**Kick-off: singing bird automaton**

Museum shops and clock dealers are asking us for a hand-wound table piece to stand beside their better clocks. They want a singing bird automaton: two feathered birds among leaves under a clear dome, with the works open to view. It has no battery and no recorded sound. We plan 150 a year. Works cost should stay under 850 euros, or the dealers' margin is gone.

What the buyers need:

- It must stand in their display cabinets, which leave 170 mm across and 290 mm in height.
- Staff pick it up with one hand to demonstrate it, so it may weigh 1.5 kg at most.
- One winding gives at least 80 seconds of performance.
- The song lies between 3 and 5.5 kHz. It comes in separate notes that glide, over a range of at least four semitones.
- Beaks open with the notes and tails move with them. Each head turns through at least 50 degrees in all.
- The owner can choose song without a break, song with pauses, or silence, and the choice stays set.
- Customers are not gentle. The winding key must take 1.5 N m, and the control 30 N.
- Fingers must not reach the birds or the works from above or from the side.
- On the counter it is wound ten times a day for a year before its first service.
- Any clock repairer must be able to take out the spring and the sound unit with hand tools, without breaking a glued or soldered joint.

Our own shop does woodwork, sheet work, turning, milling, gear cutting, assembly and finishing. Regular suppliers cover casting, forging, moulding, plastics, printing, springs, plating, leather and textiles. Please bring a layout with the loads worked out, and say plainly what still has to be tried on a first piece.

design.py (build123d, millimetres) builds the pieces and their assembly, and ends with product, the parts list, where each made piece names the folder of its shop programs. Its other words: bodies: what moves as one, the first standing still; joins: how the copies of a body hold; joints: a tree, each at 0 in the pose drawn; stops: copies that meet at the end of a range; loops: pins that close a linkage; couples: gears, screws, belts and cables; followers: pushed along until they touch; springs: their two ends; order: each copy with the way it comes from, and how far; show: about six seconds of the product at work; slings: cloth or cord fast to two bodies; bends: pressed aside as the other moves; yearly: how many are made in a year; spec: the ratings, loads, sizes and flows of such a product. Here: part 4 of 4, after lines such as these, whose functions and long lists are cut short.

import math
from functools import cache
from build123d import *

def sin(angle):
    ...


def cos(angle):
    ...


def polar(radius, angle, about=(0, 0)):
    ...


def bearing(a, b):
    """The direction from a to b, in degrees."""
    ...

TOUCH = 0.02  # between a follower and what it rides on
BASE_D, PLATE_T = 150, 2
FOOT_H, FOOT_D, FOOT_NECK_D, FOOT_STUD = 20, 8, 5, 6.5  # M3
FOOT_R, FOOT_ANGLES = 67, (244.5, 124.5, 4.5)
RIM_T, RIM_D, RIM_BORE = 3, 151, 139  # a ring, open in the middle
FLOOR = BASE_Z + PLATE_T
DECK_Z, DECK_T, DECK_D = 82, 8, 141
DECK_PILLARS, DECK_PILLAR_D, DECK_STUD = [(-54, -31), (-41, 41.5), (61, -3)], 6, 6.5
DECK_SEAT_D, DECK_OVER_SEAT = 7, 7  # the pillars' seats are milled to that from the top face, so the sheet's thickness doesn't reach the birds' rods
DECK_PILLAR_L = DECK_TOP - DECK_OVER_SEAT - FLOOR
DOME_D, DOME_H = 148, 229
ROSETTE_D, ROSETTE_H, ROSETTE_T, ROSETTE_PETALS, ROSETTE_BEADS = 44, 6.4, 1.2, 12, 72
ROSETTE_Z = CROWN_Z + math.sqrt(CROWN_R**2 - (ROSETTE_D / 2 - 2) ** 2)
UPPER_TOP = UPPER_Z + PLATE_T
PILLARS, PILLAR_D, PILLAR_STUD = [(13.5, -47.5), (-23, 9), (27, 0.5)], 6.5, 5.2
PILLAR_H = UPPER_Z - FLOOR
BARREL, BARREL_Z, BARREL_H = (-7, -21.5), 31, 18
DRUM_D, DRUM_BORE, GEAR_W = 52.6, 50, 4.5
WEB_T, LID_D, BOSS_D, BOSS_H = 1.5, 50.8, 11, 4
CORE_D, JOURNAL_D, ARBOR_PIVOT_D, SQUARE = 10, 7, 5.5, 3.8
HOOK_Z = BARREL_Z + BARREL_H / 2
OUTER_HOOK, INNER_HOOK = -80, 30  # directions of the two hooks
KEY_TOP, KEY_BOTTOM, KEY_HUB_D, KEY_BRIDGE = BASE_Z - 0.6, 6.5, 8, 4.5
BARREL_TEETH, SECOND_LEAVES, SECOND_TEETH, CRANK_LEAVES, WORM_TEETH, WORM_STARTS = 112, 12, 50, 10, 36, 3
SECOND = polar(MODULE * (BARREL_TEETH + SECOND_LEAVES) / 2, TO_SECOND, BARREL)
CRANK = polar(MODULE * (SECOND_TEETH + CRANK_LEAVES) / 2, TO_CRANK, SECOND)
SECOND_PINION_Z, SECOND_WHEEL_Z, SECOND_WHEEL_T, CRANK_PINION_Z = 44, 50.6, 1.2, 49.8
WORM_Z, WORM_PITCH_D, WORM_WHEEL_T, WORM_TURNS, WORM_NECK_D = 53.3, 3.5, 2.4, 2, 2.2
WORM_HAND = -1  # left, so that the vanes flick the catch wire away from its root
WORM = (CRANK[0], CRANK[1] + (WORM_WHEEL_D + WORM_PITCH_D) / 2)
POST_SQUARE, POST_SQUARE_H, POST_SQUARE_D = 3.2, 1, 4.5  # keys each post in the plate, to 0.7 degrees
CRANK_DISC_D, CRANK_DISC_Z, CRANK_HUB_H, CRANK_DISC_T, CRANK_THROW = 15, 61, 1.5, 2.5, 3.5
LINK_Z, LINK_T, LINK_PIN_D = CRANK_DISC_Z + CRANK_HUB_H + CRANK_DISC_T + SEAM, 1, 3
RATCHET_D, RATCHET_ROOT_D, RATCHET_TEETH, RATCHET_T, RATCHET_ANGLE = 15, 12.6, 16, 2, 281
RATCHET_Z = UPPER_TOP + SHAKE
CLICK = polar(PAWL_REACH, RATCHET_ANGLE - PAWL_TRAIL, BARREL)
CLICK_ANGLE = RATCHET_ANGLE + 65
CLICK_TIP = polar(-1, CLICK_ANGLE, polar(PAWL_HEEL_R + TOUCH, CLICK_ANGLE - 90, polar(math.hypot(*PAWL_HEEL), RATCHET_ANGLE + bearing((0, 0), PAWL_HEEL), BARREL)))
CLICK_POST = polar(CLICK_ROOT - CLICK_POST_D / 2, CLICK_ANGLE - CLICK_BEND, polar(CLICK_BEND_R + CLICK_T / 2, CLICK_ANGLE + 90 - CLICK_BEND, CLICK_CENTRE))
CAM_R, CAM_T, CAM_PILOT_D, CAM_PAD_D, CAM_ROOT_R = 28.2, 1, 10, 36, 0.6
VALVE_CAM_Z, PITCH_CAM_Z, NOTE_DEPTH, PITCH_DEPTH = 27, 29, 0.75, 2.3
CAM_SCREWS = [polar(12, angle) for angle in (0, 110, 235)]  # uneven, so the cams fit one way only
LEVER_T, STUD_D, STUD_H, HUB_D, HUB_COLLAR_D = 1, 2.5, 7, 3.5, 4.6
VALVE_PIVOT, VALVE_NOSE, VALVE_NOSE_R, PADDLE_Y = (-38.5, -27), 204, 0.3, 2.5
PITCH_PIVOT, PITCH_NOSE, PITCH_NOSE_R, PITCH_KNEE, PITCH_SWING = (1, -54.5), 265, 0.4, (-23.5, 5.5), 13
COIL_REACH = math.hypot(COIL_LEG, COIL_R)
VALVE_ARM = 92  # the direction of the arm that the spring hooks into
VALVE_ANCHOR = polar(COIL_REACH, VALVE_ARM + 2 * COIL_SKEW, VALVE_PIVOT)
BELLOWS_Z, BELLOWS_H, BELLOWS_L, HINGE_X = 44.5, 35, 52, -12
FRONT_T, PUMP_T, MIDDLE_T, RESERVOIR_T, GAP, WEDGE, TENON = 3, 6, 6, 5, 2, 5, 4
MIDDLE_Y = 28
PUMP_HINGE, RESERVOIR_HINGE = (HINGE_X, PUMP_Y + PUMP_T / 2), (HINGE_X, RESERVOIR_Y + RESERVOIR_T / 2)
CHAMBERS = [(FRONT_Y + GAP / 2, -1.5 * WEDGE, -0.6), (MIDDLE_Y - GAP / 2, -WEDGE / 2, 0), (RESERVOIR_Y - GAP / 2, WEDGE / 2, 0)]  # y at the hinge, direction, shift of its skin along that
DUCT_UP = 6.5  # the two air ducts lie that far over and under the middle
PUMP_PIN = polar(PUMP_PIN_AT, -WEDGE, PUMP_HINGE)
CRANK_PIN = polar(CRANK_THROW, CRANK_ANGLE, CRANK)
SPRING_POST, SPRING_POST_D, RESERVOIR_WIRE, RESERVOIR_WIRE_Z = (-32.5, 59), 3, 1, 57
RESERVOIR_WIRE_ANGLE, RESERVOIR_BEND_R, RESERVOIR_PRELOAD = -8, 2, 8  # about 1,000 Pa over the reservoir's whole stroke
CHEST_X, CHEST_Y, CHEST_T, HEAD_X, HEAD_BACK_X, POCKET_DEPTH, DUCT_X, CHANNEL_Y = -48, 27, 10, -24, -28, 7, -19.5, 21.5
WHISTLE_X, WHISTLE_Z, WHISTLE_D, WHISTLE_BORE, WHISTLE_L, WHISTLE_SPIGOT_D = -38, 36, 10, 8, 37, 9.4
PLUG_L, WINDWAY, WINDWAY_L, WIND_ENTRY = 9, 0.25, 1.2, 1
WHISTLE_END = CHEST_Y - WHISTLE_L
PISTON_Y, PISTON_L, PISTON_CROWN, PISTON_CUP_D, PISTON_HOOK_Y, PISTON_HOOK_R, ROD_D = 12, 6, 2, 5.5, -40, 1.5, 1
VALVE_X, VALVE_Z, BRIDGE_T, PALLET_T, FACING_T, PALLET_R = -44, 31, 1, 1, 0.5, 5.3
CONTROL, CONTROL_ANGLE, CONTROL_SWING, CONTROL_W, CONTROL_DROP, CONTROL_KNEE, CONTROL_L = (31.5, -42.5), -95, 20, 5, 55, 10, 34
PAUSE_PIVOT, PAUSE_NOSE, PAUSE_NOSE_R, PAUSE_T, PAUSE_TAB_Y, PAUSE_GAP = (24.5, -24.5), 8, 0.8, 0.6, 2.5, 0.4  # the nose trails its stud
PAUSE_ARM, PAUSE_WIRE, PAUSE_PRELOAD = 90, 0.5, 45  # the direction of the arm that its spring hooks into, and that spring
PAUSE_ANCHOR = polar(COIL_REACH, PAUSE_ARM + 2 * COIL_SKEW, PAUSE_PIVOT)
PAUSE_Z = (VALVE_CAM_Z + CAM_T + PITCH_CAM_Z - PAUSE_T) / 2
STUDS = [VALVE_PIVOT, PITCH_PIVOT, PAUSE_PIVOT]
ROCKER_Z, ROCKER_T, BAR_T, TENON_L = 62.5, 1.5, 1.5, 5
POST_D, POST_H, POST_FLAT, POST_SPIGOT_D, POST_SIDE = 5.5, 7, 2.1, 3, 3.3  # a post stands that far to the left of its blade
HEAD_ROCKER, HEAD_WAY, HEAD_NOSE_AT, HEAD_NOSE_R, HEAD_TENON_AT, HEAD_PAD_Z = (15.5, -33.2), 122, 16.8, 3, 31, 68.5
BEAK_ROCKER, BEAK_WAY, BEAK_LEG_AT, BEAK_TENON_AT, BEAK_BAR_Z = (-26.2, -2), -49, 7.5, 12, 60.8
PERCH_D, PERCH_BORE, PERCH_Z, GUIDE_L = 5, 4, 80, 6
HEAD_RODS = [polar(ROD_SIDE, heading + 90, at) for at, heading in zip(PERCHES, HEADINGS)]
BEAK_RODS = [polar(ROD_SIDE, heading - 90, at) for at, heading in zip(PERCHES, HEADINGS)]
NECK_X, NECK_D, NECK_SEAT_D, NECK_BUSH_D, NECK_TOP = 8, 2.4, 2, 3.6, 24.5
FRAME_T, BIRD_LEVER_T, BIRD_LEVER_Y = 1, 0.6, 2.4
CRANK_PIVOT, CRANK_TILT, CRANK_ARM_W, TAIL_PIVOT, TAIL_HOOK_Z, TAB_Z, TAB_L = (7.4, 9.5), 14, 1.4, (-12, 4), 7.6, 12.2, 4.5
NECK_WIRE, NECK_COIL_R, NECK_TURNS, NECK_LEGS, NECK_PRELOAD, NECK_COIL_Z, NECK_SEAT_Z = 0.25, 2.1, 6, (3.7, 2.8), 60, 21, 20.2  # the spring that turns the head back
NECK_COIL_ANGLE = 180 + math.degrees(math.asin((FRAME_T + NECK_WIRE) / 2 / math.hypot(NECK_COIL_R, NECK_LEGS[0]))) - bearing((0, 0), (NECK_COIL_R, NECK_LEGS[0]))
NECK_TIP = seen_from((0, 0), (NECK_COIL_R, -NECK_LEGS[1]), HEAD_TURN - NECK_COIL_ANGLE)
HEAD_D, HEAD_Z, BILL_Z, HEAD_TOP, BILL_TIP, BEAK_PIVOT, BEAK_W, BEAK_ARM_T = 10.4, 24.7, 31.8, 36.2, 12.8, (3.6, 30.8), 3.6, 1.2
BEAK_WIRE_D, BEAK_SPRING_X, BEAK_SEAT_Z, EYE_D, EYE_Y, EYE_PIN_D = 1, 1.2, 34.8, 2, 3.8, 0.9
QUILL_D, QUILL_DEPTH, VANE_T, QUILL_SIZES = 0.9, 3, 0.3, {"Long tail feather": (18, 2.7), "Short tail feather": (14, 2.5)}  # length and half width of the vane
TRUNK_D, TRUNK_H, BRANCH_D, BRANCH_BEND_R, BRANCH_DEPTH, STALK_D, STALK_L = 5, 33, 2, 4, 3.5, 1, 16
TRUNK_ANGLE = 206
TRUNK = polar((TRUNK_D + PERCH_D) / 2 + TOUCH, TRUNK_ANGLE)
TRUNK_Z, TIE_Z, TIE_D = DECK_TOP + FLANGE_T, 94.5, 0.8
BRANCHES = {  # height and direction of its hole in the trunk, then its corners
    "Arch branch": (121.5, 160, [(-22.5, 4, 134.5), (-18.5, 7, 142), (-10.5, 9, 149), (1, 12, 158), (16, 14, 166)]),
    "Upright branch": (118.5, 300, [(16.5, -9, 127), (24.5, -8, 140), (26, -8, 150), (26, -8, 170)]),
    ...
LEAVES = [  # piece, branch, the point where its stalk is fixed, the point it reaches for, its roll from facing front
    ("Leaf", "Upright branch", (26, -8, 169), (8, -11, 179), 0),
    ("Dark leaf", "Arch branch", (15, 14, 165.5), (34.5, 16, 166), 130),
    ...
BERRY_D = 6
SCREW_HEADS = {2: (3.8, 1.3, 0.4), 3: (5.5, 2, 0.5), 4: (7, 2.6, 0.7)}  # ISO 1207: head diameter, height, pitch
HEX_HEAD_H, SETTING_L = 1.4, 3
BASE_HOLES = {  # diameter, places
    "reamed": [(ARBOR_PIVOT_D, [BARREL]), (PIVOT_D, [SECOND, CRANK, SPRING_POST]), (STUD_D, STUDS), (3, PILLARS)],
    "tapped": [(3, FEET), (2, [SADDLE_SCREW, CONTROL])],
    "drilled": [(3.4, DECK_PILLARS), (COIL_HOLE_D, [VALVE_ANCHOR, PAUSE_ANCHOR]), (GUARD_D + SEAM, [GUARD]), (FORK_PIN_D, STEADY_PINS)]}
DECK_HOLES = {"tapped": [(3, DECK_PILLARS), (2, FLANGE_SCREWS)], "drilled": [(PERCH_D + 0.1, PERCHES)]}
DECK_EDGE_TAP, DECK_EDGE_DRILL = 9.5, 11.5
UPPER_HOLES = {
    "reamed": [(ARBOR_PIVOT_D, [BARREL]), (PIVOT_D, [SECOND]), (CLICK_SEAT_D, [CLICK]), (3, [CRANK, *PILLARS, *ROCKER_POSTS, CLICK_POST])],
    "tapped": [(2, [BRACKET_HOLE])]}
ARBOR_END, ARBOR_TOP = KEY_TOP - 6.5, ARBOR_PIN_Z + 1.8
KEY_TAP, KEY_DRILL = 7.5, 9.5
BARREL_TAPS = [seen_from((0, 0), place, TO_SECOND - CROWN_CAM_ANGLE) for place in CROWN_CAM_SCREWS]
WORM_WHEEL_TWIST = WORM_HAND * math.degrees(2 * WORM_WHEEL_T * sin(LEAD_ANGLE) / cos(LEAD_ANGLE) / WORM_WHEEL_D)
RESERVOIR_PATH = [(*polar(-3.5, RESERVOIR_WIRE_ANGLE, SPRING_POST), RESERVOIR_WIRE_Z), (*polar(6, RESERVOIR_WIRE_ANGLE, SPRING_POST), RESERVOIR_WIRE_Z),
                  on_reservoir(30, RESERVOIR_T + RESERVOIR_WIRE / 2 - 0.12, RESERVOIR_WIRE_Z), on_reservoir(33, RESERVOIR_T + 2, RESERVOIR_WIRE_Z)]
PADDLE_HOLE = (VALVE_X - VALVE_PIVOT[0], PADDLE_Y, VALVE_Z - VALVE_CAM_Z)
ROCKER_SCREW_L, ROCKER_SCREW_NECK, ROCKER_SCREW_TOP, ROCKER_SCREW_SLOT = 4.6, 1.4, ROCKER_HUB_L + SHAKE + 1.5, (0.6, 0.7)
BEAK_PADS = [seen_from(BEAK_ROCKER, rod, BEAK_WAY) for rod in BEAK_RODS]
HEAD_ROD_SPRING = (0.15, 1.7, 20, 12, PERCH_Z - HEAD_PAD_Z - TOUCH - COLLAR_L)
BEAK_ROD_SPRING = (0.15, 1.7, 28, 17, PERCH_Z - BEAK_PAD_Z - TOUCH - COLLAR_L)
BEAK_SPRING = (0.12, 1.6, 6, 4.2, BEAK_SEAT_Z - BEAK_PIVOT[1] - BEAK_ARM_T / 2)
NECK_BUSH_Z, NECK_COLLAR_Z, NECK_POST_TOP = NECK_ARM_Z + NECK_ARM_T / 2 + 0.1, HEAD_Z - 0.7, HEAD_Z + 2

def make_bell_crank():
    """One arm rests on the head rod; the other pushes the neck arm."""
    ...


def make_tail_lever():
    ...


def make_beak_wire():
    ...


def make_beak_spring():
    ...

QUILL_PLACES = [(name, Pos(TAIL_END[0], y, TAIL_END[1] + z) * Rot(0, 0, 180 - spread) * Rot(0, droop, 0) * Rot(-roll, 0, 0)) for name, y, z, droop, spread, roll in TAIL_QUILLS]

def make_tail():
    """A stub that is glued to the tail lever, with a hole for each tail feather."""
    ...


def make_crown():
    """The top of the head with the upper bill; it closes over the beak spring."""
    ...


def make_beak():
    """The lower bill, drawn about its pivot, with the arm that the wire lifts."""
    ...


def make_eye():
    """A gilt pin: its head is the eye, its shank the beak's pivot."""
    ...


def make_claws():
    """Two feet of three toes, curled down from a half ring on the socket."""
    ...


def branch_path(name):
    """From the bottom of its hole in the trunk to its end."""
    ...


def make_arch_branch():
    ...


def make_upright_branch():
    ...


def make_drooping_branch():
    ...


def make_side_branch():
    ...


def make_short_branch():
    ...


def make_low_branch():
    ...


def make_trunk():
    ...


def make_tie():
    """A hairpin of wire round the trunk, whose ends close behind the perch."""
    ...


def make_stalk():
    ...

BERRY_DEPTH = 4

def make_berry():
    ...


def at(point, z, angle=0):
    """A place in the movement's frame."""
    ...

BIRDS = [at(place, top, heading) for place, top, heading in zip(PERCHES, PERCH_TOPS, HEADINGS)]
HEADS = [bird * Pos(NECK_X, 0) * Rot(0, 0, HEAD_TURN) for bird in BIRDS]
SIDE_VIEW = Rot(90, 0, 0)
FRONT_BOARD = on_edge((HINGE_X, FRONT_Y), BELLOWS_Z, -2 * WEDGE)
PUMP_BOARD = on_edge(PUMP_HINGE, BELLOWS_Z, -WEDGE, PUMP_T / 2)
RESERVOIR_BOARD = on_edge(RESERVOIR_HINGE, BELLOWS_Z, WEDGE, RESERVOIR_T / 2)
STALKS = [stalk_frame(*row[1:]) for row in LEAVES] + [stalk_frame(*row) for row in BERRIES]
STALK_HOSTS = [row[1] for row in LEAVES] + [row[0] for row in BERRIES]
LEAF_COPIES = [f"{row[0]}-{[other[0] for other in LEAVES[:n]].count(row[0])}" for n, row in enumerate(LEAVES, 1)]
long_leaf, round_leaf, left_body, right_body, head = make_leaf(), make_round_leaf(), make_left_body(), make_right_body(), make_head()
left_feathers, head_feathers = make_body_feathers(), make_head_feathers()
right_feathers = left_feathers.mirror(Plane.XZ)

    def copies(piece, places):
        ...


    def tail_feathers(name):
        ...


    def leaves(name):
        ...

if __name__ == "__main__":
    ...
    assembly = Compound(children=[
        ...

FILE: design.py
        *copies(make_bell_crank(), [bird * Pos(CRANK_PIVOT[0], BIRD_LEVER_Y + BIRD_LEVER_T, CRANK_PIVOT[1]) * SIDE_VIEW * Rot(0, 0, CRANK_TILT) for bird in BIRDS]),  # Bell crank
        *copies(make_tail_lever(), [bird * Pos(TAIL_PIVOT[0], -BIRD_LEVER_Y, TAIL_PIVOT[1]) * SIDE_VIEW for bird in BIRDS]),  # Tail lever
        *copies(make_tail(), BIRDS),  # Tail
        *tail_feathers("Long tail feather"),  # Long tail feather
        *tail_feathers("Short tail feather"),  # Short tail feather
        *copies(make_beak_spring(), [place * Pos(0, 0, TAB_Z) for place in HEADS]),  # Tail spring
        *copies(make_beak_wire(), [place * Pos(0, 0, TAB_Z + TOUCH) for place in HEADS]),  # Beak wire
        BIRDS[0] * left_body,  # Red body left-1
        BIRDS[0] * right_body,  # Red body right-1
        BIRDS[1] * left_body,  # Yellow body left-1
        BIRDS[1] * right_body,  # Yellow body right-1
        HEADS[0] * head,  # Red head-1
        HEADS[1] * head,  # Yellow head-1
        BIRDS[0] * left_feathers,  # Red feathers left-1
        BIRDS[0] * right_feathers,  # Red feathers right-1
        BIRDS[1] * left_feathers,  # Yellow feathers left-1
        BIRDS[1] * right_feathers,  # Yellow feathers right-1
        HEADS[0] * head_feathers,  # Red head feathers-1
        HEADS[1] * head_feathers,  # Yellow head feathers-1
        *copies(make_crown(), [place * Pos(0, 0, BILL_Z) for place in HEADS]),  # Crown
        *copies(make_beak(), [place * Pos(BEAK_PIVOT[0], 0, BEAK_PIVOT[1]) for place in HEADS]),  # Beak
        *copies(make_beak_spring(), [place * Pos(BEAK_SPRING_X, 0, BEAK_PIVOT[1] + BEAK_ARM_T / 2) for place in HEADS]),  # Beak spring
        *copies(make_eye(), [place * Pos(BEAK_PIVOT[0], side * EYE_Y, BEAK_PIVOT[1]) * Rot(-side * 90, 0, 0) for place in HEADS for side in (1, -1)]),  # Eye
        *copies(make_claws(), BIRDS),  # Claws
        Pos(*TRUNK, TRUNK_Z) * make_trunk(),  # Trunk-1
        Pos(0, 0, TIE_Z) * Rot(0, 0, TRUNK_ANGLE) * make_tie(),  # Tie-1
        Pos(branch_path("Arch branch")[0]) * make_arch_branch(),  # Arch branch-1
        Pos(branch_path("Upright branch")[0]) * make_upright_branch(),  # Upright branch-1
        Pos(branch_path("Drooping branch")[0]) * make_drooping_branch(),  # Drooping branch-1
        Pos(branch_path("Side branch")[0]) * make_side_branch(),  # Side branch-1
        Pos(branch_path("Short branch")[0]) * make_short_branch(),  # Short branch-1
        Pos(branch_path("Low branch")[0]) * make_low_branch(),  # Low branch-1
        *copies(make_stalk(), [frame.location for frame, _, _ in STALKS]),  # Stalk
        *copies(long_leaf, leaves("Leaf")),  # Leaf
        *copies(long_leaf, leaves("Dark leaf")),  # Dark leaf
        *copies(round_leaf, leaves("Round leaf")),  # Round leaf
        *copies(round_leaf, leaves("Dark round leaf")),  # Dark round leaf
        *copies(long_leaf, leaves("Brown leaf")),  # Brown leaf
        *copies(make_berry(), [frame.location * Pos(0, 0, STALK_L - BERRY_DEPTH + BERRY_D / 2) for frame, _, _ in STALKS[len(LEAVES):]]),  # Berry
    ])


# ================================================================ The product

def world(point, z):
    return [round(v, 3) for v in at(point, z).position]


def level(angle):
    """A level direction in the movement's frame."""
    return [round(v, 5) for v in at(polar(1, angle), 0).position]


def spot(frame, x, y, z):
    return [round(v, 3) for v in (frame * Pos(x, y, z)).position]


def way(frame, x, y, z):
    return [round(v, 5) for v in (frame * Pos(x, y, z)).position - frame.position]


def each(name, *numbers):
    return [f"{name}-{n}" for n in numbers]


def made(material, finish, *names, **more):
    return {name: {"folder": name.lower().replace(" ", "_"), "material": material, "finish": finish, **more} for name in names}


def thread(male, d, start, end):
    return {"male": male, "d": d, "pitch": SCREW_HEADS[d][2], "from": start, "to": end}


def on_axis(male, d, z0, z1):
    return thread(male, d, [0, 0, z0], [0, 0, z1])


def bought_cheese(d, length, material, locked=False):
    return {"bought": f"slotted cheese head screw ISO 1207 M{d}x{length}" + locked * ", with locking patch", "material": material, "finish": material, "threads": [on_axis(True, d, 0, -length)]}


def bought_wood(length):
    return {"bought": f"brass round head wood screw DIN 96 2x{length}", "material": "brass", "finish": "brass", "threads": [{"male": True, "d": 2, "pitch": -0.9, "from": [0, 0, 0], "to": [0, 0, -length]}]}


UP, DOWN = [0, 0, 1], [0, 0, -1]
BAR, SHEET, STEEL, WIRE = "brass C360", "brass C260", "stainless steel 303", "stainless steel 304"
RED, YELLOW, GREEN, DARK_GREEN, BLACK = "#d8262c paint", "#f2a00a paint", "#2f7a4a paint", "#16382a paint", "#14110f paint"

pieces = {
    **made(SHEET, "brass", "Base plate", "Upper plate", "Pause cam", "Fork keeper", "Pitch cam", "Valve cam", "Ratchet wheel", "Fan", "Pump link", "Bracket", "Chest cover", "Saddle", "Rod bridge", "Pallet",
           "Pitch lever", "Head rocker", "Head bar", "Beak rocker", "Beak bar", "Bird frame", "Bell crank", "Tail lever"),
    **made(SHEET, "gold", "Key wings", "Control lever", "Flange"),
    **made(BAR, "brass", "Pillar", "Barrel", "Barrel lid", "Crown cam", "Click post", "Second wheel", "Worm wheel", "Worm post", "Thrust post", "Fan hub", "Crank disc", "Pump pin", "Spring post", "Whistle", "Whistle plug",
           "Piston", "Valve hub", "Pitch hub", "Pause hub", "Rocker post", "Rocker hub", "Rod guide", "Rod foot", "Lever hub", "Neck bush", "Barrel hook"),
    **made(BAR, "gold", "Foot", "Deck pillar", "Key hub", "Low perch", "High perch", "Socket", "Eye"),
    **made("alloy steel 42CrMo4", "steel", "Winding arbor", "Arbor hook"),  # bar bought hardened and tempered, for a hand's 1.5 N m on the key
    **made("stainless steel 420", "steel", "Worm"),
    **made(STEEL, "steel", "Second arbor", "Crank arbor", "Crank bush", "Control bush", "Click stud", "Lever stud", "Rocker screw", "Dome bush", "Pivot pin", "Neck post"),
    **made(WIRE, "steel", "Pawl", "Valve lever", "Pause lever", "Pitch follower", "Neck arm", "Relief wire", "Piston rod", "Valve rod", "Guard wire", "Low head rod", "High head rod", "Low beak rod", "High beak rod", "Beak wire"),
    **made("spring steel", "steel", "Valve spring", "Piston spring", "Head rod spring", "Beak rod spring", "Beak spring"),
    **made("spring steel", "steel", "Click spring", "Catch wire", "Reservoir spring", "Valve lever spring", "Pause lever spring", "Neck spring", flexible=True),
    **made("acrylic", "clear", "Dome", "Crown spacer"),
    **made("acrylic", "#c2aec9 translucent plastic", "Deck"),  # see-through, with a lilac tint that shows mostly at its edge
    **made("acetal (POM)", "#b9b99c plastic", "Rim"),
    **made("brass CC754S", "gold", "Rosette"),
    **made("beech", "#b9773f paint", "Air chest", "Front board"),
    **made("beech", "#7d8a8c paint", "Pump board", "Middle board", "Reservoir board"),
    **made("beech", "beech", "Reservoir stop"),
    **made("leather", "#6f7d80 paint", "Hinge", "Pallet facing"),
    **made("leather", "#6f7d80 leather", "Bellows skin"),
    **made("PET", "white plastic", "Flap", flexible=True),
    **made("resin", "#a5675a paint", "Tail"),
    **made("resin", "#4a2326 paint", "Crown"),
    **made("resin", BLACK, "Beak", "Claws"),
    **{f"{colour} {name}": {"folder": name.replace(" ", "_"), "material": "resin", "finish": paint} for colour, paint in (("Red", RED), ("Yellow", YELLOW)) for name in ("body left", "body right", "head")},
    **made(SHEET, DARK_GREEN, "Trunk", "Tie", "Stalk", *BRANCHES),
    **{name: {"folder": "round_leaf" if "ound" in name else "leaf", "material": "fabric", "finish": paint}
       for name, paint in (("Leaf", GREEN), ("Round leaf", GREEN), ("Dark leaf", DARK_GREEN), ("Dark round leaf", DARK_GREEN), ("Brown leaf", "#5c3530 paint"))},
    **made("acrylic", "#c8141e plastic", "Berry"),
    "Tail spring": {"folder": "beak_spring", "material": "spring steel", "finish": "steel"},
    **{f"{colour} {name}": {"bought": f"{kind}, dyed {colour.lower()}", "material": "feather", "finish": dye, "grams": grams} for colour, dye in (("Red", RED), ("Yellow", YELLOW))
       for name, kind, grams in (("feathers left", "breast and left wing feathers", 0.2), ("feathers right", "breast and right wing feathers", 0.2), ("head feathers", "small hackle feathers", 0.05))},
    **{name: {"bought": f"quill feather, dyed brown, trimmed to {length}", "material": "feather", "finish": "#a5675a paint", "grams": 0.02} for name, (length, _) in QUILL_SIZES.items()},
    "Mainspring": {"bought": "clock mainspring 14 x 0.4 x 1900 with eyes, 0.6 N m", "material": "spring steel", "finish": "blackened steel", "flexible": True},
    "Nut": {"bought": "ISO4032 M3", "finish": "brass"},
    "Wave washer": {"bought": "DIN137 M3"},
    "Arbor pin": {"bought": "slotted spring pin ISO 8752 1x8", "material": "spring steel", "finish": "steel"},
    "Thrust ball": {"bought": "BALL 1.2"},
    **{name: {"bought": "slotted spring pin ISO 8752 1.5x4", "material": "spring steel", "finish": "steel"} for name in ("Fork pin", "Steady pin")},
    "Lever clip": {"bought": "DIN6799 1.9"},
    **{name: {"bought": "hexagon head screw DIN 933 M2x3, with locking patch", "material": "steel", "finish": "steel", "threads": [on_axis(True, 2, 0, -SETTING_L)]} for name in ("Valve screw", "Beak screw")},
    "Pillar screw": bought_cheese(3, 8, "steel"),
    "Crown screw": bought_cheese(4, 10, "brass"),
    "Cam screw": bought_cheese(2, 5, "steel", locked=True),
    "Crown cam screw": bought_cheese(2, 4, "steel", locked=True),
    "Crank screw": bought_cheese(2, 4, "steel", locked=True),
    "Control screw": bought_cheese(2, 6, "steel", locked=True),
    "Bellows screw": bought_cheese(2, 3, "brass", locked=True),
    "Flange screw": bought_cheese(2, 6, "brass"),
    "Dome screw": {"bought": "slotted countersunk screw DIN 963 M3x10", "material": "brass", "finish": "brass", "threads": [on_axis(True, 3, -1.7, -10)]},
    "Cover screw": bought_wood(7),
    "Bracket screw": bought_wood(12)}

for name, threads in {
    "Base plate": [thread(False, d, [*place, 0], [*place, PLATE_T]) for d, places in BASE_HOLES["tapped"] for place in places],
    "Upper plate": [thread(False, d, [*place, 0], [*place, PLATE_T]) for d, places in UPPER_HOLES["tapped"] for place in places],
    "Deck": [thread(False, d, [*place, (DECK_T - DECK_OVER_SEAT) * (place in DECK_PILLARS)], [*place, DECK_T]) for d, places in DECK_HOLES["tapped"] for place in places]
    + [thread(False, 3, *[[*polar(DECK_D / 2 - depth, angle), DECK_T / 2] for depth in (0, DECK_EDGE_TAP)]) for angle in FOOT_ANGLES],
    "Foot": [on_axis(True, 3, FOOT_H + 1.5, FOOT_H + FOOT_STUD)],
    "Deck pillar": [on_axis(True, 3, DECK_PILLAR_L + 1.5, DECK_PILLAR_L + DECK_STUD), on_axis(False, 3, 0, 8)],
    "Pillar": [on_axis(True, 3, -PILLAR_STUD, -1), on_axis(True, 3, PILLAR_H + 1, PILLAR_H + PILLAR_STUD)],
    **{post: [on_axis(True, 3, POST_SQUARE_H + 1.4, PILLAR_STUD)] for post in ("Worm post", "Thrust post")},
    "Crank disc": [thread(False, 2, [CRANK_THROW, 0, CRANK_HUB_H], [CRANK_THROW, 0, CRANK_HUB_H + CRANK_DISC_T])],
    "Barrel": [thread(False, 2, [*place, BARREL_H - WEB_T], [*place, BARREL_H]) for place in BARREL_TAPS],
    "Barrel lid": [thread(False, 2, [*place, PITCH_CAM_Z + CAM_T - BARREL_Z], [*place, WEB_T]) for place in CAM_SCREWS],
    "Valve lever": [thread(False, 2, *[[PADDLE_HOLE[0], y, PADDLE_HOLE[2]] for y in (PADDLE_Y - LEVER_T, PADDLE_Y)])],
    "Beak bar": [thread(False, 2, [*place, 0], [*place, BAR_T]) for place in BEAK_PADS],
    "Rocker post": [thread(False, 2, *[[0, y, ROCKER_Z - UPPER_TOP] for y in (-POST_FLAT, POST_D / 2)])],
    "Rocker screw": [on_axis(True, 2, -ROCKER_SCREW_NECK, -ROCKER_SCREW_L)],
    "Rosette": [on_axis(False, 4, FLOOR + DOME_H - ROSETTE_Z, ROSETTE_H + 0.4)],
    "Winding arbor": [on_axis(True, 4, ARBOR_END - FLOOR, KEY_TOP - 1.2 - FLOOR)],
    "Key hub": [on_axis(False, 4, KEY_TOP - KEY_BOTTOM - KEY_TAP, KEY_TOP - KEY_BOTTOM)]}.items():
    pieces[name]["threads"] = threads

bodies = {
    "frame": ["Base plate-1"],
    "key": ["Winding arbor-1", "Arbor hook-1", "Key hub-1", "Key wings-1", "Ratchet wheel-1", "Arbor pin-1"],
    "pawl": ["Pawl-1"],
    "barrel": ["Barrel-1", "Barrel hook-1", "Mainspring-1", "Barrel lid-1", "Pitch cam-1", "Pause cam-1", "Valve cam-1", *each("Cam screw", 1, 2, 3), "Crown cam-1", *each("Crown cam screw", 1, 2)],
    "second wheel": ["Second arbor-1", "Second wheel-1"],
    "crank": ["Crank arbor-1", "Worm wheel-1", "Crank disc-1", "Crank bush-1", "Crank screw-1"],
    "fan": ["Worm-1", "Fan hub-1", "Fan-1"],
    "link": ["Pump link-1"],
    "pump": ["Pump board-1", "Pump pin-1"],
    "reservoir": ["Reservoir board-1", "Catch wire-1", "Flap-5"],
    "control": ["Control lever-1", *each("Fork pin", 1, 2), "Fork keeper-1"],
    "pause lever": ["Pause lever-1", "Pause hub-1"],
    "pitch lever": ["Pitch lever-1", "Pitch follower-1", "Pitch hub-1"],
    "piston": ["Piston-1", "Piston rod-1"],
    "valve lever": ["Valve lever-1", "Valve hub-1", "Valve screw-1"],
    "valve": ["Valve rod-1", "Pallet-1", "Pallet facing-1"],
    "head rocker": ["Head rocker-1", "Head bar-1", "Rocker hub-1"],
    "beak rocker": ["Beak rocker-1", "Beak bar-1", "Rocker hub-2", *each("Beak screw", 1, 2)]}

SKINS = each("Bellows skin", 1, 2, 3)
joins = [[a, b, how] for how, pairs in {
    "press": [
        ("Arbor hook-1", "Winding arbor-1"), ("Arbor pin-1", "Winding arbor-1"), ("Barrel hook-1", "Barrel-1"), ("Barrel lid-1", "Barrel-1"),
        ("Second wheel-1", "Second arbor-1"), ("Worm wheel-1", "Crank arbor-1"), ("Crank disc-1", "Crank arbor-1"),
        ("Click stud-1", "Upper plate-1"), ("Click post-1", "Upper plate-1"), ("Spring post-1", "Base plate-1"),
        *[(stud, "Base plate-1") for stud in each("Lever stud", 1, 2, 3)],
        *[pair for n in (1, 2) for pair in ((f"Fork pin-{n}", "Control lever-1"), ("Fork keeper-1", f"Fork pin-{n}"), (f"Steady pin-{n}", "Base plate-1"), (f"Rocker post-{n}", "Upper plate-1"))]],
    "solder": [
        *[(f"{name} hub-1", f"{name} lever-1") for name in ("Valve", "Pitch", "Pause")], ("Pitch follower-1", "Pitch lever-1"), ("Pitch follower-1", "Pitch hub-1"),
        ("Key wings-1", "Key hub-1"), ("Fan-1", "Fan hub-1"), ("Click spring-1", "Click post-1"), ("Guard wire-1", "Base plate-1"), ("Reservoir spring-1", "Spring post-1"),
        ("Whistle plug-1", "Whistle-1"), ("Whistle-1", "Chest cover-1"), ("Saddle-1", "Chest cover-1"), ("Rod bridge-1", "Whistle-1"), ("Piston rod-1", "Piston-1"), ("Pallet-1", "Valve rod-1"),
        ("Head bar-1", "Head rocker-1"), ("Rocker hub-1", "Head rocker-1"), ("Beak bar-1", "Beak rocker-1"), ("Rocker hub-2", "Beak rocker-1"),  # silver solder, which doesn't creep
        *[(f"Stalk-{n}", f"{name}-1") for n, name in enumerate(STALK_HOSTS, 1)]],  # a spray is painted after soldering, not piece by piece
    "glue": [
        ("Front board-1", "Air chest-1"), ("Middle board-1", "Air chest-1"), ("Pump pin-1", "Pump board-1"), ("Pallet facing-1", "Pallet-1"),
        ("Hinge-1", "Air chest-1"), ("Hinge-1", "Pump board-1"), ("Hinge-2", "Air chest-1"), ("Hinge-2", "Reservoir board-1"), *[(skin, "Air chest-1") for skin in SKINS],
        ("Flap-1", "Front board-1"), *[(flap, "Middle board-1") for flap in each("Flap", 2, 3, 4)], ("Flap-5", "Reservoir board-1"),
        ("Catch wire-1", "Reservoir board-1"), ("Relief wire-1", "Air chest-1"), ("Reservoir stop-1", "Middle board-1"),
        ("Chest cover-1", "Air chest-1"),  # shellac under the screwed cover, as its seal
        ("Fan hub-1", "Worm-1"),  # retaining compound: solder would soften the hardened worm
        ("Trunk-1", "Flange-2"), *[(f"{name}-1", "Trunk-1") for name in BRANCHES],
        *[(skin, f"{board} board-1") for skin, walls in zip(SKINS, (("Front", "Pump"), ("Middle", "Pump"), ("Middle", "Reservoir"))) for board in walls],
        *[(leaf, f"Stalk-{n}") for n, leaf in enumerate(LEAF_COPIES, 1)], *[(f"Berry-{n}", f"Stalk-{len(LEAVES) + n}") for n in (1, 2, 3)]],
    "tie": [("Tie-1", "Trunk-1"), ("Tie-1", "High perch-1")]}.items() for a, b in pairs]


def joint(name, kind, point, axis, limits=None, on="frame", **more):
    return {"name": name, "type": kind, "on": on, "moves": name, "at": point, "axis": axis, **({"range": limits} if limits else {}), **more}


def follower(name, rider, cam, toward):
    return {"joint": name, "between": [rider, cam], "toward": toward}


def spring(copy, a, start, b, end):
    return {"copy": copy, "from": [a, start], "to": [b, end]}


RESERVOIR_SWING = 4

joints = [
    joint("key", "hinge", world(BARREL, FLOOR), UP),
    joint("pawl", "hinge", world(CLICK, RATCHET_Z), UP, [-10, 0]),
    joint("barrel", "hinge", world(BARREL, HOOK_Z), UP),
    joint("second wheel", "hinge", world(SECOND, SECOND_WHEEL_Z), UP),
    joint("crank", "hinge", world(CRANK, WORM_Z), UP),
    joint("fan", "hinge", world(WORM, WORM_Z), level(0)),
    joint("pump", "hinge", world(PUMP_HINGE, BELLOWS_Z), UP, [-4.6, 4.6], flexes="Hinge-1"),
    joint("link", "hinge", world(PUMP_PIN, LINK_Z), UP, [-13, 3], on="pump"),
    joint("reservoir", "hinge", world(RESERVOIR_HINGE, BELLOWS_Z), UP, [0, RESERVOIR_SWING], flexes="Hinge-2", holds_by="load"),
    joint("control", "hinge", world(CONTROL, FLOOR), UP, [-CONTROL_SWING, 0], holds_by=["Wave washer-1", "Control lever-1"]),
    joint("pause lever", "hinge", world(PAUSE_PIVOT, PAUSE_Z), UP, [-9, 0]),
    joint("pitch lever", "hinge", world(PITCH_PIVOT, PITCH_CAM_Z), UP, [0, PITCH_SWING]),
    joint("piston", "slide", world((WHISTLE_X, PISTON_Y), WHISTLE_Z), level(-90), [0, 9.5]),
    joint("valve lever", "hinge", world(VALVE_PIVOT, VALVE_CAM_Z), UP, [-6.5, 0]),
    joint("valve", "slide", world((VALVE_X, CHEST_Y), VALVE_Z), level(90), [0, 0.7]),
    joint("head rocker", "hinge", world(HEAD_ROCKER, ROCKER_Z), level(HEAD_WAY - 90), [0, 7.5]),
    joint("beak rocker", "hinge", world(BEAK_ROCKER, ROCKER_Z), level(BEAK_WAY - 90), [0, 5])]
followers = [
    follower("pawl", "Pawl-1", "Ratchet wheel-1", 1),
    follower("pause lever", "Pause lever-1", "Pause cam-1", 1),
    follower("pitch lever", "Pitch follower-1", "Pitch cam-1", -1),
    follower("piston", "Piston rod-1", "Pitch lever-1", -1),
    follower("valve lever", "Valve lever-1", "Valve cam-1", 1),
    follower("valve", "Valve rod-1", "Valve screw-1", -1),
    follower("head rocker", "Head rocker-1", "Crown cam-1", -1),
    follower("beak rocker", "Beak rocker-1", "Valve lever-1", -1)]
springs = [
    spring("Mainspring-1", "key", world(polar(CORE_D / 2, INNER_HOOK, BARREL), HOOK_Z), "barrel", world(polar(DRUM_BORE / 2, OUTER_HOOK, BARREL), HOOK_Z)),
    spring("Click spring-1", "frame", world(CLICK_POST, RATCHET_Z + 1), "pawl", world(polar(1, CLICK_ANGLE, CLICK_TIP), RATCHET_Z + 1)),
    spring("Reservoir spring-1", "frame", world(SPRING_POST, RESERVOIR_WIRE_Z), "reservoir", world(RESERVOIR_PATH[2], RESERVOIR_WIRE_Z)),
    spring("Piston spring-1", "frame", world((WHISTLE_X, WHISTLE_END), WHISTLE_Z), "piston", world((WHISTLE_X, PISTON_Y - PISTON_CROWN), WHISTLE_Z)),
    spring("Valve lever spring-1", "frame", world(VALVE_ANCHOR, FLOOR - 1), "valve lever", world(polar(COIL_REACH, VALVE_ARM, VALVE_PIVOT), VALVE_CAM_Z + LEVER_T / 2)),
    spring("Pause lever spring-1", "frame", world(PAUSE_ANCHOR, FLOOR - 1), "pause lever", world(polar(COIL_REACH, PAUSE_ARM, PAUSE_PIVOT), PAUSE_Z + PAUSE_T / 2)),
    spring("Valve spring-1", "frame", world((VALVE_X, CHEST_Y + POCKET_DEPTH), VALVE_Z), "valve", world((VALVE_X, CHEST_Y + FACING_T + PALLET_T), VALVE_Z))]


def put(copies, direction=None, travel=30, **more):
    return {"put": [copies] if isinstance(copies, str) else copies, **({"from": direction, "travel": travel} if direction else {}), **more}


def moves(*steps):
    """Straight moves (direction, distance), from a piece's place outward."""
    return [[round(v * distance, 3) for v in direction] for direction, distance in steps]


def group(name, *steps):
    return {"group": name, "steps": list(steps)}


perch_steps = []
for n, (colour, height, bird, neck) in enumerate(zip(("Red", "Yellow"), ("Low", "High"), BIRDS, HEADS), 1):
    c, k = colour.lower(), n - 1
    perch_copy, head_rod, beak_rod, skull = f"{height} perch-1", f"{height} head rod-1", f"{height} beak rod-1", f"{colour} head-1"
    halves, eyes = [f"{colour} body left-1", f"{colour} body right-1"], each("Eye", 2 * n - 1, 2 * n)
    plumage, hood = [f"{colour} feathers left-1", f"{colour} feathers right-1"], f"{colour} head feathers-1"
    quills = [(copy, bird * place) for name in QUILL_SIZES for mine in [[place for piece, place in QUILL_PLACES if piece == name]]
              for copy, place in zip(each(name, *range(k * len(mine) + 1, n * len(mine) + 1)), mine)]
    left, right, ahead = way(bird, 0, 1, 0), way(bird, 0, -1, 0), way(bird, 1, 0, 0)
    bodies |= {
        f"{c} head rod": [head_rod, f"Rod foot-{n}", f"Head rod spring-{n}"], f"{c} beak rod": [beak_rod, f"Rod foot-{n + 2}", f"Beak rod spring-{n}"],
        f"{c} bell crank": [f"Bell crank-{n}", f"Lever hub-{n}"], f"{c} tail": [f"Tail lever-{n}", f"Lever hub-{n + 2}", f"Tail-{n}", *dict(quills)],
        f"{c} head": [f"Neck post-{n}", f"Neck arm-{n}", skull, hood, f"Crown-{n}", *eyes, f"Tail spring-{n}", f"Beak spring-{n}"], f"{c} beak wire": [f"Beak wire-{n}"], f"{c} beak": [f"Beak-{n}"]}
    joins += [[a, b, "solder"] for a, b in (
        (f"Flange-{n}", perch_copy), (f"Rod guide-{n}", perch_copy), (f"Socket-{n}", perch_copy), (f"Bird frame-{n}", f"Socket-{n}"), (f"Neck bush-{n}", f"Bird frame-{n}"),
        (f"Lever hub-{n}", f"Bell crank-{n}"), (f"Lever hub-{n + 2}", f"Tail lever-{n}"), (f"Rod foot-{n}", head_rod), (f"Rod foot-{n + 2}", beak_rod))]
    joins += [[a, b, "press"] for a, b in ((f"Pivot pin-{n}", f"Bird frame-{n}"), (f"Pivot pin-{n + 2}", f"Bird frame-{n}"), (f"Neck arm-{n}", f"Neck post-{n}"))]
    joins += [[a, b, "glue"] for a, b in (
        (skull, f"Neck post-{n}"), (f"Crown-{n}", skull), *[(eye, skull) for eye in eyes], (f"Tail-{n}", f"Tail lever-{n}"), (f"Claws-{n}", f"Socket-{n}"), *[(half, f"Bird frame-{n}") for half in halves], halves,
        *zip(plumage, halves), (hood, skull), *[(quill, f"Tail-{n}") for quill, _ in quills])]
    joints += [
        joint(f"{c} head rod", "slide", world(HEAD_RODS[k], PERCH_Z), UP, [0, 5]),
        joint(f"{c} beak rod", "slide", world(BEAK_RODS[k], PERCH_Z), UP, [0, 1.4]),
        joint(f"{c} bell crank", "hinge", spot(bird, CRANK_PIVOT[0], BIRD_LEVER_Y, CRANK_PIVOT[1]), left, [0, 36]),
        joint(f"{c} head", "hinge", spot(neck, 0, 0, NECK_COLLAR_Z), UP, [-80, 0]),
        joint(f"{c} tail", "hinge", spot(bird, TAIL_PIVOT[0], -BIRD_LEVER_Y, TAIL_PIVOT[1]), right, [0, 6.5]),
        joint(f"{c} beak wire", "slide", spot(neck, 0, 0, NECK_COLLAR_Z), UP, [0, 2.2], on=f"{c} head"),
        joint(f"{c} beak", "hinge", spot(neck, BEAK_PIVOT[0], 0, BEAK_PIVOT[1]), way(neck, 0, 1, 0), [0, 38], on=f"{c} head")]
    followers += [
        follower(f"{c} head rod", head_rod, "Head bar-1", -1), follower(f"{c} beak rod", beak_rod, f"Beak screw-{n}", -1),
        follower(f"{c} bell crank", f"Bell crank-{n}", head_rod, -1), follower(f"{c} head", f"Neck arm-{n}", f"Bell crank-{n}", 1), follower(f"{c} tail", f"Tail lever-{n}", beak_rod, -1),
        follower(f"{c} beak wire", f"Beak wire-{n}", f"Tail lever-{n}", -1), follower(f"{c} beak", f"Beak-{n}", f"Beak wire-{n}", -1)]
    springs += [
        spring(f"Head rod spring-{n}", "frame", world(HEAD_RODS[k], PERCH_Z), f"{c} head rod", world(HEAD_RODS[k], PERCH_Z - HEAD_ROD_SPRING[-1])),
        spring(f"Beak rod spring-{n}", "frame", world(BEAK_RODS[k], PERCH_Z), f"{c} beak rod", world(BEAK_RODS[k], PERCH_Z - BEAK_ROD_SPRING[-1])),
        spring(f"Neck spring-{n}", "frame", spot(bird * Pos(NECK_X, 0) * Rot(0, 0, NECK_COIL_ANGLE), NECK_COIL_R, NECK_LEGS[0], NECK_SEAT_Z - 0.7), f"{c} head", spot(neck, *NECK_TIP, HEAD_Z + 1)),
        spring(f"Tail spring-{n}", f"{c} head", spot(neck, 0, 0, TAB_Z + BEAK_SPRING[-1]), f"{c} tail", spot(neck, 0, 0, TAB_Z)),
        spring(f"Beak spring-{n}", f"{c} head", spot(neck, BEAK_SPRING_X, 0, BEAK_SEAT_Z), f"{c} beak", spot(neck, BEAK_SPRING_X, 0, BEAK_SEAT_Z - BEAK_SPRING[-1]))]
    perch_steps += [
        group(f"{c} frame", put(f"Bird frame-{n}"), put(f"Neck bush-{n}", ahead, 5)),  # silver solder, which stays when the frame is sweated into its socket
        group(f"{c} bell crank", put(f"Bell crank-{n}"), put(f"Lever hub-{n}", right, 4)),
        group(f"{c} tail lever", put(f"Tail lever-{n}"), put(f"Lever hub-{n + 2}", left, 4)),
        group(f"{c} tail", put(f"Tail-{n}"), *[put(quill, way(place, 1, 0, 0), 25) for quill, place in quills]),
        group(f"{c} bird",
              put(perch_copy), put(f"Rod guide-{n}", DOWN, 10), put(f"Flange-{n}", DOWN, 15), put(f"Socket-{n}", UP, 10), put(f"@{c} frame", UP, 15),
              put([head_rod, beak_rod], UP, 90), put([f"Head rod spring-{n}", f"Beak rod spring-{n}"], DOWN, 20), put(each("Rod foot", n, n + 2), DOWN, 5),
              # all soldering is done, and the flux washed off, before anything that turns goes on
              put(f"@{c} bell crank", left, 8), put(f"Pivot pin-{n}", left, 8), put(f"Neck arm-{n}", ahead, 8), put(f"Neck post-{n}", UP, 15),
              put(f"@{c} tail lever", right, 10), put(f"Pivot pin-{n + 2}", right, 8), put(f"Tail spring-{n}", ahead, 6), put(f"Beak wire-{n}", UP, 20), put(f"Neck spring-{n}", UP, 10),
              put(f"Claws-{n}", ahead, 8), put(f"@{c} tail", left, 10), put(skull, UP, 10), put(hood, UP, 10), put(f"Beak-{n}", UP, 8),
              put(eyes[0], way(neck, 0, 1, 0), 8), put(eyes[1], way(neck, 0, -1, 0), 8), put(f"Beak spring-{n}", UP, 5), put(f"Crown-{n}", UP, 6),
              put(halves[0], left, 15), put(halves[1], right, 15), put(plumage[0], left, 15), put(plumage[1], right, 15))]


def outward(copy, frame, x, y, z, travel=10):
    return put(copy, way(frame, x, y, z), travel)


def stalk_steps(name):
    """The stalks are soldered to a branch; then the leaves and berries are glued on."""
    mine = [(n, frame.location, over) for n, (host, (frame, _, over)) in enumerate(zip(STALK_HOSTS, STALKS), 1) if host == name]
    return [put(f"Stalk-{n}", [round(v, 5) for v in over], 3) for n, _, over in mine[::-1]] + [
        outward(LEAF_COPIES[n - 1], frame, 1, 0, 0, 3) if n <= len(LEAVES) else outward(f"Berry-{n - len(LEAVES)}", frame, 0, 0, 1, 5) for n, frame, _ in mine]


BRANCH_WAYS = {"Low branch": (-1, -1, 0), "Short branch": (-1, -1, 0), "Side branch": (-1, 1, 0), "Arch branch": (-1, 0, 1), "Drooping branch": (-1, -1, 1), "Upright branch": (-1, -1, 0)}
order = [
    put("Base plate-1"), put("Guard wire-1", UP, 5), put([*each("Lever stud", 1, 2, 3), *each("Steady pin", 1, 2)], DOWN, 12), put("Rim-1", DOWN, 10), put(each("Foot", 1, 2, 3), DOWN, 10),
    put(each("Pillar", 1, 2, 3), UP, 10), put(each("Nut", 1, 2, 3), DOWN, 6), put(["Valve lever spring-1", "Pause lever spring-1"], UP, 12),
    group("arbor", put("Winding arbor-1"), put("Arbor hook-1", level(INNER_HOOK), 8)),
    group("barrel",
          put("Barrel-1"), put("Barrel hook-1", level(OUTER_HOOK), 5), put("@arbor", DOWN, 40), put("Mainspring-1", in_place="wound"), put("Barrel lid-1", DOWN, 20),
          put("Pitch cam-1", DOWN, 20), put("Pause cam-1", DOWN, 20), put("Valve cam-1", DOWN, 20), put(each("Cam screw", 1, 2, 3), DOWN, 8), put("Crown cam-1", UP, 16), put(each("Crown cam screw", 1, 2), UP, 8)),
    put("@barrel", UP, 50),
    group("valve lever", put("Valve lever-1"), put("Valve hub-1", UP, 8), put("Valve screw-1", level(90), 6)),
    group("pitch lever", put("Pitch lever-1"), put("Pitch follower-1", DOWN, 5), put("Pitch hub-1", UP, 8)),
    group("pause lever", put("Pause lever-1"), put("Pause hub-1", UP, 8)),
    # each lever drops on its stud swung clear of the barrel, and is then let onto its cam
    *[put(f"@{name} lever", UP, 35, turn={"at": world(stud, FLOOR), "axis": UP, "angle": angle}) for name, stud, angle in zip(("valve", "pitch", "pause"), STUDS, (-9, 14, -30))],
    *[put(f"Lever clip-{n}", level(bearing(BARREL, stud)), 4) for n, stud in enumerate(STUDS, 1)],
    group("control", put("Control lever-1"), put(each("Fork pin", 1, 2), UP, 5)),
    put("@control", way(at((0, 0), 0, CONTROL_ANGLE), -cos(CONTROL_DROP), 0, sin(CONTROL_DROP)), 30), put("Wave washer-1", UP, 5), put("Control bush-1", UP, 5), put("Control screw-1", UP, 8),
    group("second wheel", put("Second arbor-1"), put("Second wheel-1", UP, 10)), put("@second wheel", UP, 35),
    group("crank arbor", put("Crank arbor-1"), put("Worm wheel-1", UP, 15)),
    group("governor", put("Worm-1"), put("Thrust ball-1", level(180), 5), put("Thrust post-1", level(180), 8), put("Worm post-1", level(0), 25)),
    group("upper plate", put("Upper plate-1"), put("@governor", DOWN, 30), put(each("Nut", 7, 8), UP, 6), put(["Click post-1", *each("Rocker post", 1, 2)], UP, 5),
          put("Pawl-1", UP, 5), put("Click stud-1", UP, 8),
          put("@crank arbor", DOWN, 30, lead=round(360 * WORM_WHEEL_T / WORM_WHEEL_TWIST, 1), at=world(CRANK, WORM_Z))),
    put("@upper plate", UP, 35), put(each("Nut", 4, 5, 6), UP, 6),
    put("Ratchet wheel-1", UP, 8), put("Arbor pin-1", level(RATCHET_ANGLE), 10), put("Click spring-1", UP, 5),
    group("beak rocker", put("Beak rocker-1"), put("Beak bar-1", DOWN, 5), put("Rocker hub-2", level(BEAK_WAY - 90), 5), put(each("Beak screw", 1, 2), UP, 6)),
    put("@beak rocker", UP, 45), put("Rocker screw-2", level(BEAK_WAY - 90), 16),
    group("head rocker", put("Head rocker-1"), put("Head bar-1", UP, 5), put("Rocker hub-1", level(HEAD_WAY - 90), 5)), put("@head rocker", UP, 20), put("Rocker screw-1", level(HEAD_WAY - 90), 16),
    group("fan", put("Fan hub-1"), put("Fan-1", level(0), 10)), put("@fan", level(0), 12),
    group("whistle",
          put("Whistle-1"), put("Whistle plug-1", level(90), 12), put("Chest cover-1", level(90), 5), put("Saddle-1", level(-90), 40)),
    group("valve", put("Valve rod-1"), put("Pallet-1", level(90), 8), put("Pallet facing-1", level(-90), 60)),
    group("piston", put("Piston rod-1"), put("Rod bridge-1", level(90), 30), put("Piston spring-1", level(90), 25), put("Piston-1", level(90), 10)),
    group("whistle and valve", put("@whistle"), put("@piston", level(-90), 25), put("@valve", level(90), 60)),
    group("front board", put("Front board-1"), outward("Flap-1", FRONT_BOARD, 0, 0, -1)),
    group("middle board", put("Middle board-1"), put("Flap-2", level(-90), 5), put([*each("Flap", 3, 4), "Reservoir stop-1"], level(90), 5)),
    group("pump board", put("Pump board-1"), outward("Hinge-1", PUMP_BOARD, -1, 0, 0)),
    group("reservoir board", put("Reservoir board-1"), outward("Flap-5", RESERVOIR_BOARD, 0, 0, 1), outward("Hinge-2", RESERVOIR_BOARD, -1, 0, 0)),
    group("bellows",
          put("Air chest-1"), put("@middle board", level(0), 8), put("@pump board", level(0), 8), outward("@front board", FRONT_BOARD, 0, 0, 1), put("@reservoir board", UP, 45),
          *[put(skin, level(angle), 65) for skin, (_, angle, _) in zip(SKINS, CHAMBERS)], put("Pump pin-1", UP, 12), outward("Catch wire-1", RESERVOIR_BOARD, 1, 0, 0),
          put("Relief wire-1", level(90), 8), put("Valve spring-1", level(-90), 10), put("@whistle and valve", level(-90), 12), put(each("Cover screw", 1, 2, 3), level(-90), 10),
          outward("Bracket-1", FRONT_BOARD, 0, 0, 1), outward("Bracket screw-1", FRONT_BOARD, 0, 0, 1, 15)),
    put("@bellows", path=moves((UP, 3), (level(90), 60))), put(each("Bellows screw", 1, 2), UP, 6), put("Fork keeper-1", path=moves((UP, 1.2), (level(0), 25))),
    group("reservoir spring", put("Spring post-1"), put("Reservoir spring-1", level(RESERVOIR_WIRE_ANGLE), 10)), put("@reservoir spring", UP, 40),
    put("Crank disc-1", UP, 10), put("Pump link-1", UP, 5), put("Crank bush-1", UP, 5), put("Crank screw-1", UP, 8),
    *perch_steps,
    *[group(name, put(f"{name}-1"), *stalk_steps(name)) for name in BRANCH_WAYS],
    group("deck",
          put("Deck-1"), put(each("Deck pillar", 1, 2, 3), DOWN, 10), put("@yellow bird", UP, 35), put(each("Flange screw", 3, 4), UP, 8),
          put("Trunk-1", [*polar(1, TRUNK_ANGLE), 0], 60), put("Tie-1", in_place="tied"),
          *[put(f"@{name}", path=moves(((*polar(1, BRANCHES[name][1]), 0), BRANCH_DEPTH + 0.5), (away, 80))) for name, away in BRANCH_WAYS.items()],
          put("@red bird", UP, 35), put(each("Flange screw", 1, 2), UP, 8)),
    put("@deck", UP, 70), put(each("Pillar screw", 1, 2, 3), DOWN, 10),
    group("key", put("Key hub-1"), put("Key wings-1", DOWN, 8)), put("@key", DOWN, 10),
    group("dome", put("Dome-1"), put("Rosette-1", UP, 10), put("Crown spacer-1", DOWN, 10), put("Crown screw-1", DOWN, 15)), put("@dome", UP, 170),
    *[put(f"Dome {name}-{n}", level(angle), 12) for n, angle in enumerate(FOOT_ANGLES, 1) for name in ("bush", "screw")]]

product = {
    "name": "Singing bird automaton",
    "yearly": 150,
    "pieces": pieces,
    "bodies": bodies,
    "joins": joins,
    "joints": joints,
    "stops": [{"joint": "control", "at": end, "between": ["Control lever-1", "Base plate-1"]} for end in (0, -CONTROL_SWING)]
    + [{"joint": "reservoir", "at": 0, "between": ["Reservoir board-1", "Reservoir stop-1"]}],
    "loops": [{"between": ["link", "crank"], "at": world(CRANK_PIN, LINK_Z), "axis": UP}],
    "couples": [
        {"follows": "second wheel", "drive": "barrel", "ratio": -BARREL_TEETH / SECOND_LEAVES, "between": ["Second arbor-1", "Barrel-1"]},
        {"follows": "crank", "drive": "second wheel", "ratio": -SECOND_TEETH / CRANK_LEAVES, "between": ["Crank arbor-1", "Second wheel-1"]},
        {"follows": "fan", "drive": "crank", "ratio": WORM_HAND * WORM_TEETH / WORM_STARTS, "between": ["Worm-1", "Worm wheel-1"]}],
    "followers": followers,
    "slings": [[skin, "frame", board] for skin, board in zip(SKINS, ("pump", "pump", "reservoir"))],
    "bends": [["Flap-5", "Relief wire-1"], *[["Catch wire-1", other] for other in (*each("Fork pin", 1, 2), "Pause lever-1", "Fan-1")]],
    "springs": springs,
    # No motor and no controller: the mainspring turns the barrel, and gears, cams and levers move every other axis
    "order": order,
    "show": [
        {"move": {"control": -CONTROL_SWING}, "seconds": 0.4},
        {"move": {"key": 360}, "seconds": 1},
        {"move": {"control": 0}, "seconds": 0.4},
        {"move": {"barrel": 10, "reservoir": RESERVOIR_SWING}, "seconds": 0.5, "steady": True},
        {"move": {"barrel": 100, "reservoir": RESERVOIR_SWING - 1}, "seconds": 4.2, "steady": True}],
    "spec": {
        "size": [RIM_D, RIM_D, round(ROSETTE_Z + ROSETTE_H)],
        "grams": 1250,
        "loads": [{"joint": "key", "newton_metres": 1.5}, {"joint": "control", "newtons": 30}],
        "flows": [{"of": "air", "bar": 0.012, "in": world((HINGE_X - TENON - 2, MIDDLE_Y + MIDDLE_T / 2), BELLOWS_Z - DUCT_UP), "out": world((WHISTLE_X, CHEST_Y - PLUG_L - 2), WHISTLE_Z),
                   "open": {"valve": 0.4}, "shut": {"valve": 0}}]}}
